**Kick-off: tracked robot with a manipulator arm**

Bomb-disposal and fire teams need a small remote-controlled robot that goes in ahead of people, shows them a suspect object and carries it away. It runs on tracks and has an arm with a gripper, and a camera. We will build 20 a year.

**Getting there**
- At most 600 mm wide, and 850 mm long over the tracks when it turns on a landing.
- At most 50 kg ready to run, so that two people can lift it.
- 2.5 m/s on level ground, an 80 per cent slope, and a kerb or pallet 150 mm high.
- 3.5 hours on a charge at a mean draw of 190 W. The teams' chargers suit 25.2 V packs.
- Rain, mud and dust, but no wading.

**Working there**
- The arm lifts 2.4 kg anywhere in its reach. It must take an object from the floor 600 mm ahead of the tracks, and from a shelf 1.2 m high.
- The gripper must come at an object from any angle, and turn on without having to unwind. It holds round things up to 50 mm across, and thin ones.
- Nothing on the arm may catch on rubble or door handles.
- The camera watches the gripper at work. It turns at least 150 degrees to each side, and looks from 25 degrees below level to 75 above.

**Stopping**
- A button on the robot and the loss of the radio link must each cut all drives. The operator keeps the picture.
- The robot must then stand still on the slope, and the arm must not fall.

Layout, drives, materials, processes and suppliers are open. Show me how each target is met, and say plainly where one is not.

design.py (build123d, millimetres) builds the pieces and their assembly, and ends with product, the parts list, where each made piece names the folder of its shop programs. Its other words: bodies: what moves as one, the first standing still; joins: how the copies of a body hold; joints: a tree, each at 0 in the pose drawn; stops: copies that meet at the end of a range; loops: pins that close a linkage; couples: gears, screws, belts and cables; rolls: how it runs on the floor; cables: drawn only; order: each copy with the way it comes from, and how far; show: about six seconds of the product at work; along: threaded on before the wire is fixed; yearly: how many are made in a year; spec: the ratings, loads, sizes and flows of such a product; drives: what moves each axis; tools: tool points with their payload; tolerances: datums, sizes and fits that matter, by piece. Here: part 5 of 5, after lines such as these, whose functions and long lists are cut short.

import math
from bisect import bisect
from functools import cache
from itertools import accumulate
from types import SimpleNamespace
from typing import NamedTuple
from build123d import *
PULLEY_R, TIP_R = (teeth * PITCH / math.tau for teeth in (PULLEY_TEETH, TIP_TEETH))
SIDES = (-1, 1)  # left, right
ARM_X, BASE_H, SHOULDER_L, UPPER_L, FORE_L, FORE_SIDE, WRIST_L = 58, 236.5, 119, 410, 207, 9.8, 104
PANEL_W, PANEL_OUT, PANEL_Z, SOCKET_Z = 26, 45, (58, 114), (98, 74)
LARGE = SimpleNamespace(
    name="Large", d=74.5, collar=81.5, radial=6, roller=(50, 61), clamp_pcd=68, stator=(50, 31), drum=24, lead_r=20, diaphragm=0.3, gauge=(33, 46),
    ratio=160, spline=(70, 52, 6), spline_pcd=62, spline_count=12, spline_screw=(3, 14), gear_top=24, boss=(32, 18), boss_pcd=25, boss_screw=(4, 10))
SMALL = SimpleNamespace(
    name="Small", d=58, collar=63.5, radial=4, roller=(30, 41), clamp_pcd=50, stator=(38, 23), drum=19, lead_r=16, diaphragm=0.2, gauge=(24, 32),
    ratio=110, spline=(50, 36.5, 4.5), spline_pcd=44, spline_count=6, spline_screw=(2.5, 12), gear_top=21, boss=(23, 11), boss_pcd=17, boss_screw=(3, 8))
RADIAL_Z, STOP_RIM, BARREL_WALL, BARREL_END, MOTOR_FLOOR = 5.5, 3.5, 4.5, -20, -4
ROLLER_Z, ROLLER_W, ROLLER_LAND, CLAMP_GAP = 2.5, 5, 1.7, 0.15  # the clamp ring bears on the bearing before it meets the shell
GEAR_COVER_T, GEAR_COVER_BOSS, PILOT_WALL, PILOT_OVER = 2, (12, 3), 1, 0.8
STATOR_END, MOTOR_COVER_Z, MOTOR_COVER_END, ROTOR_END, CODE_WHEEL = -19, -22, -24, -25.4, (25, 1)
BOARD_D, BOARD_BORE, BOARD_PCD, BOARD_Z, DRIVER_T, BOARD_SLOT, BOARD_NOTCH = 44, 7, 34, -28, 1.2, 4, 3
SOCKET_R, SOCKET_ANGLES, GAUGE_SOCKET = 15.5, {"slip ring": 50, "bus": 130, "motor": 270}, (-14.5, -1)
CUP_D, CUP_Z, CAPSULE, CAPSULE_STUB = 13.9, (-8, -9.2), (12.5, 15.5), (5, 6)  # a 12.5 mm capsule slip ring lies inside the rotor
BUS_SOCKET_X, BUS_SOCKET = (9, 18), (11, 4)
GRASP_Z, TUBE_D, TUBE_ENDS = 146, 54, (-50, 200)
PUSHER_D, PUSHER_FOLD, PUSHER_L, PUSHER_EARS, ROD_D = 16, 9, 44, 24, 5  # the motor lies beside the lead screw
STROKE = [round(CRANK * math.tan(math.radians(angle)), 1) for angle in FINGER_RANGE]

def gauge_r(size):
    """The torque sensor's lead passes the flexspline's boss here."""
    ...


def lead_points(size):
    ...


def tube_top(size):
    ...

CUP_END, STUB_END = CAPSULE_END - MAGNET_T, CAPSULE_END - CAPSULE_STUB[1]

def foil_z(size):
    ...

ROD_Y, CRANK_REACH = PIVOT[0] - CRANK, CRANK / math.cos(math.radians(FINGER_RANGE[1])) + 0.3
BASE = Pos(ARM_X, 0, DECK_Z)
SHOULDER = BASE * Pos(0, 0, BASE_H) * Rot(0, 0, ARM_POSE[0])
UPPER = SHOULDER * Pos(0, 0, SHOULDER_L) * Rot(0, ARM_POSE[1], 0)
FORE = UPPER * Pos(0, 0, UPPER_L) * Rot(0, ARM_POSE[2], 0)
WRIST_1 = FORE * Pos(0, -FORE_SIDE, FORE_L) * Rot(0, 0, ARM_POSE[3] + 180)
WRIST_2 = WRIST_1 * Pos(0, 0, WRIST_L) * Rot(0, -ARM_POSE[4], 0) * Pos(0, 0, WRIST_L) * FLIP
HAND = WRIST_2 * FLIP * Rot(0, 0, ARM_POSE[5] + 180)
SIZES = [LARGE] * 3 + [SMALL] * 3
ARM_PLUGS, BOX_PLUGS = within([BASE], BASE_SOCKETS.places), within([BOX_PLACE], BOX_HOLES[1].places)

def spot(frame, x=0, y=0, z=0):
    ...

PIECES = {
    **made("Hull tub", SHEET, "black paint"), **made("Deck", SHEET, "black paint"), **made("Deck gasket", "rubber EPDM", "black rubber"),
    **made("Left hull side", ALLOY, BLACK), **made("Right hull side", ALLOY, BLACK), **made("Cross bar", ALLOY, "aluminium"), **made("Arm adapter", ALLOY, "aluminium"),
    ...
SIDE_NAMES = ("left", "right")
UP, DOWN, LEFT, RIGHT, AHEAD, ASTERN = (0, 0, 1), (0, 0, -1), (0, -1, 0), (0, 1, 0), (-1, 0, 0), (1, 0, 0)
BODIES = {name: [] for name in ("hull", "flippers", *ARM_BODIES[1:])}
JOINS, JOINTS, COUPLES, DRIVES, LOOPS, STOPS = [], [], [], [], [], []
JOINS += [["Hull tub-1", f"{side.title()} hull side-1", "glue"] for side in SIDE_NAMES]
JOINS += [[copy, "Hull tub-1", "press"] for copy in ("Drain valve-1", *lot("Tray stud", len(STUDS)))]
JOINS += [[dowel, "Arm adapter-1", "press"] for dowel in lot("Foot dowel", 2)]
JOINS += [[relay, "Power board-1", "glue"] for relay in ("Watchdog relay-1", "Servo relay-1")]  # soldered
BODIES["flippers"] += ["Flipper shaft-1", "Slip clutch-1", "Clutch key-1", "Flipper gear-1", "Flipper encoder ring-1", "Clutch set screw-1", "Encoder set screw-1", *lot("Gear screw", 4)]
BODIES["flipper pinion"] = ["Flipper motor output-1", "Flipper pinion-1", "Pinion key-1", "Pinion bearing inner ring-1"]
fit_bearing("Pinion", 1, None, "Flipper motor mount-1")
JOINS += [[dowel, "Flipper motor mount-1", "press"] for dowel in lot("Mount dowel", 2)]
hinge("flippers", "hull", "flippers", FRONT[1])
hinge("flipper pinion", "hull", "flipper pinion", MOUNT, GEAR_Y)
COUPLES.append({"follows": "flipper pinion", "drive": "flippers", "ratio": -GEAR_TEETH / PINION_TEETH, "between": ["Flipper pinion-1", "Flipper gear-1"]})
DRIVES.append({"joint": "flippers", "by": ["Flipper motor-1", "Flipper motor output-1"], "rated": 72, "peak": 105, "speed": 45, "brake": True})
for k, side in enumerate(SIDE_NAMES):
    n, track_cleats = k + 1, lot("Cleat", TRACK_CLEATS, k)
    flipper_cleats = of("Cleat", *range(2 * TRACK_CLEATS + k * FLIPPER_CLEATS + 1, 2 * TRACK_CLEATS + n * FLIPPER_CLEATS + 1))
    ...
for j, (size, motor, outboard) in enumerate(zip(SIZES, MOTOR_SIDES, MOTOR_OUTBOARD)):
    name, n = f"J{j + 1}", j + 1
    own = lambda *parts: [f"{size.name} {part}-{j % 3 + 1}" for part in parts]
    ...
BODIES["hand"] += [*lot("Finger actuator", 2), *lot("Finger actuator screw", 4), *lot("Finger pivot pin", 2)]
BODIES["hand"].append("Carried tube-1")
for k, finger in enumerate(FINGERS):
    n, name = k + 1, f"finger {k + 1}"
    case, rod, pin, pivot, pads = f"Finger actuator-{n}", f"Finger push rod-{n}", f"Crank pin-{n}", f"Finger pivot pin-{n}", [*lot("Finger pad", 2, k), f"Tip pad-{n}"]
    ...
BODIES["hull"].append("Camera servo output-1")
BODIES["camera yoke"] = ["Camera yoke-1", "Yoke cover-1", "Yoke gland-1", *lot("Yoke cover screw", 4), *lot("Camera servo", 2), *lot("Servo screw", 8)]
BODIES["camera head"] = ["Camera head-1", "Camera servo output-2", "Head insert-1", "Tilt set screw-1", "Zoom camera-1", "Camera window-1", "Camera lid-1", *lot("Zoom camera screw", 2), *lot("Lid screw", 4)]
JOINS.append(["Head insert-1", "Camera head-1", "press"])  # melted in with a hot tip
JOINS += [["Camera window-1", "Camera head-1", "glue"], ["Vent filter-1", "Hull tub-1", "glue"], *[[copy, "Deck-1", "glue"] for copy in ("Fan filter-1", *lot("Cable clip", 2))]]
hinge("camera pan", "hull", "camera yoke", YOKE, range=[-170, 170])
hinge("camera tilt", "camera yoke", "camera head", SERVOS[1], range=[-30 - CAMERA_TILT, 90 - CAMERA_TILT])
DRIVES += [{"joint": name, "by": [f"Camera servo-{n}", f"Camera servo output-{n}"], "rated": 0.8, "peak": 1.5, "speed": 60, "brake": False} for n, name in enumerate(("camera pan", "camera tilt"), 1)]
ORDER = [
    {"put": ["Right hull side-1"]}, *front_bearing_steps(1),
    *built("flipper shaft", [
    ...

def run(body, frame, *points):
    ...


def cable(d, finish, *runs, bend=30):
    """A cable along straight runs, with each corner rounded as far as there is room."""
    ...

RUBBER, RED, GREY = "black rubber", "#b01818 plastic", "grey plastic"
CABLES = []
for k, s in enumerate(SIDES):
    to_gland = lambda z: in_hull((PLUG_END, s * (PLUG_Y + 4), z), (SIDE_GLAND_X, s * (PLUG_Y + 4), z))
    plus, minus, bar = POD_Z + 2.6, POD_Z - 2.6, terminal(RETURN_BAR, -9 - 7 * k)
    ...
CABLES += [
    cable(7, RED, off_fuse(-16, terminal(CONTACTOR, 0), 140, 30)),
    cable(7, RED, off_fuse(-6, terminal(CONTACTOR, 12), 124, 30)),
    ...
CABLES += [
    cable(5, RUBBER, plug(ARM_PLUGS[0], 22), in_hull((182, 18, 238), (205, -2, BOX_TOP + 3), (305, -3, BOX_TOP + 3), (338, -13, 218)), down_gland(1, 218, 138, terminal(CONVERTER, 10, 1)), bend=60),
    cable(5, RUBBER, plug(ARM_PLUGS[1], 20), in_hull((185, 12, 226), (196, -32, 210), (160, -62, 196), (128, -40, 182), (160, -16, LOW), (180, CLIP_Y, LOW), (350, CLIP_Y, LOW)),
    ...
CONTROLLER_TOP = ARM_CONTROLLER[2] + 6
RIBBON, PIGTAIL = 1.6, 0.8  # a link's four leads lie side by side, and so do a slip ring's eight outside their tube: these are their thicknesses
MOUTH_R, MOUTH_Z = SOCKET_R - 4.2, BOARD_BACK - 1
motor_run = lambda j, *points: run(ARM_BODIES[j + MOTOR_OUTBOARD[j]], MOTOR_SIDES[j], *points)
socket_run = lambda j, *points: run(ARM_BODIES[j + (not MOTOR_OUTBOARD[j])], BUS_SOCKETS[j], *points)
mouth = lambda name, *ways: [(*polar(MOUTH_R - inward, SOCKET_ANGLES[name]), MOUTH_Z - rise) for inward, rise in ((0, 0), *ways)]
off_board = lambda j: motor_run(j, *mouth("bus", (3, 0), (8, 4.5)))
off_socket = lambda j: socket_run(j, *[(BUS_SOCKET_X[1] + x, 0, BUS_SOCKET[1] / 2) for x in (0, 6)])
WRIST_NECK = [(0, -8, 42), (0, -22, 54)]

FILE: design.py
CABLES += [
    *[cable(3, GREY, run("hull", frame, (0, 0, -8)), run("hull", BASE, (x, 0, z), (x, 0, CONTROLLER_TOP))) for frame, x, z in zip(ARM_PLUGS, (6, 15), SOCKET_Z)],
    cable(RIBBON, GREY, run("hull", BASE, (-12, 0, CONTROLLER_TOP), (-12, 0, BASE_H - 56.5), (24, 0, BASE_H - 38.5)), off_socket(0)[::-1]),
    cable(RIBBON, GREY, off_board(0), run("shoulder", SHOULDER, (0, -8, 45), (0, -24, 62)), off_socket(1)[::-1]),
    cable(RIBBON, GREY, off_board(1), run("upper arm", UPPER, (0, 35, 24), (0, 32, 60), (0, 23, UPPER_L / 2), (0, 32, UPPER_L - 60), (0, 35, UPPER_L - 24)), off_board(2)[::-1]),
    cable(RIBBON, GREY, off_socket(2), run("forearm", FORE, (0, -30, 50), (0, -20, 110), (10, -FORE_SIDE, 160), (24, -FORE_SIDE, 170)), off_socket(3)[::-1]),
    cable(RIBBON, GREY, off_board(3), run("wrist 1", WRIST_1, *WRIST_NECK), off_socket(4)[::-1]),
    cable(RIBBON, GREY, off_board(5), run("wrist 2", WRIST_2, *WRIST_NECK, (0, -35, 82)), off_board(4)[::-1]),
    *[cable(2.5, GREY, off_socket(5), run("hand", HAND, (BUS_SOCKET_X[1] + 2, s * ROD_Y, 38), (PUSHER_D / 2, s * ROD_Y, 38))) for s in SIDES]]
for j, size in enumerate(SIZES):
    (x, _), (u, _), top = *lead_points(size), tube_top(size) - size.gear_top - GEAR_COVER_T
    CABLES += [
        cable(2.4, GREY, socket_run(j, (0, 0, CUP_Z[1] - size.gear_top - GEAR_COVER_T), (0, 0, top))),
        cable(PIGTAIL, GREY, socket_run(j, (0, 0, top), (0, 0, top + 4), (BUS_SOCKET_X[0] + 2, 0, top + 4), (BUS_SOCKET_X[0] + 2, 0, BUS_SOCKET[1]))),
        cable(PIGTAIL, GREY, motor_run(j, (0, 0, STUB_END), (0, 0, MOUTH_Z - 4), *mouth("slip ring", (3, 0), (6.5, 4))[::-1])),
        cable(1.2, RED, motor_run(j, (x, 0, STATOR_END), (x, 0, MOUTH_Z - 3), (9, -3, MOUTH_Z - 3), *mouth("motor", (4, 0))[::-1])),  # five leads side by side
        cable(PIGTAIL, GREY, motor_run(
            j, (-gauge_r(size) - 0.5, 0, foil_z(size)), (-gauge_r(size) - 0.5, 0, MOTOR_FLOOR - 3), (u, 0, STATOR_END + 2), (u, 0, MOTOR_COVER_Z - 2),
            (0.4 - BOARD_D / 2, 0, BOARD_Z + 2), (0.4 - BOARD_D / 2, 0, MOUTH_Z - 1), (GAUGE_SOCKET[0] - 2.5, GAUGE_SOCKET[1], MOUTH_Z)))]


def close_fits(size):
    """The faces that centre a strain wave gear on its rotor."""
    bore = lambda d, z: {"at": [0, 0, z], "d": d, "size": "H6", "position": 0.02}
    middle = ROLLER_Z + ROLLER_W / 2
    return {
        f"{size.name} motor shell": {"features": [{"at": [size.roller[0] / 2, 0, middle], "size": "h6", "position": 0.02}]},
        f"{size.name} gear shell": {"features": [bore(size.roller[1], middle), bore(size.spline[0], size.gear_top - 2)]}}


def driven(distance):
    return {"roll": distance, **{f"{side} track": round(math.degrees(distance / PULLEY_R), 1) for side in SIDE_NAMES}}


SET_DOWN = {"J1": 29, "J2": -131, "J3": 68, "J4": 43, "J5": -50, "J6": -66}
product = {
    "name": "Tracked mobile robot with flippers and a six-axis arm",
    "yearly": 20,
    "pieces": PIECES, "bodies": BODIES, "joins": JOINS, "joints": JOINTS, "couples": COUPLES, "loops": LOOPS, "stops": STOPS, "drives": DRIVES, "order": ORDER, "cables": CABLES,
    "tools": [{"on": "Palm-1", "at": spot(HAND, z=GRASP_Z), "payload_kg": 2.4}],
    "rolls": {"along": list(AHEAD), "wheels": []},  # it runs on its two main belts, and no wheel touches the floor
    "show": [
        {"move": {**driven(300), "flippers": 30, "camera pan": 35}, "seconds": 1.5},
        {"move": {**SET_DOWN, "camera pan": 10, "camera tilt": -30, "flippers": -15}, "seconds": 2},
        {"move": {"finger 1 rod": STROKE[1], "finger 2 rod": STROKE[1]}, "seconds": 0.6},
        {"move": {"finger 1 rod": 0, "finger 2 rod": 0}, "seconds": 0.6},
        {"move": {**dict.fromkeys(SET_DOWN, 0), "camera pan": 0, "camera tilt": 0, "flippers": 0, **driven(0)}, "seconds": 2}],
    "tolerances": {
        **close_fits(LARGE), **close_fits(SMALL),
        "together": [["Right hull side", "Flipper motor mount"]]},
    "spec": {"grams": 43000, "volts": 25.2, "watts": 190, "run_hours": 3.5},  # the watts are the mean of a mission; the drives take 2 kW for moments
}
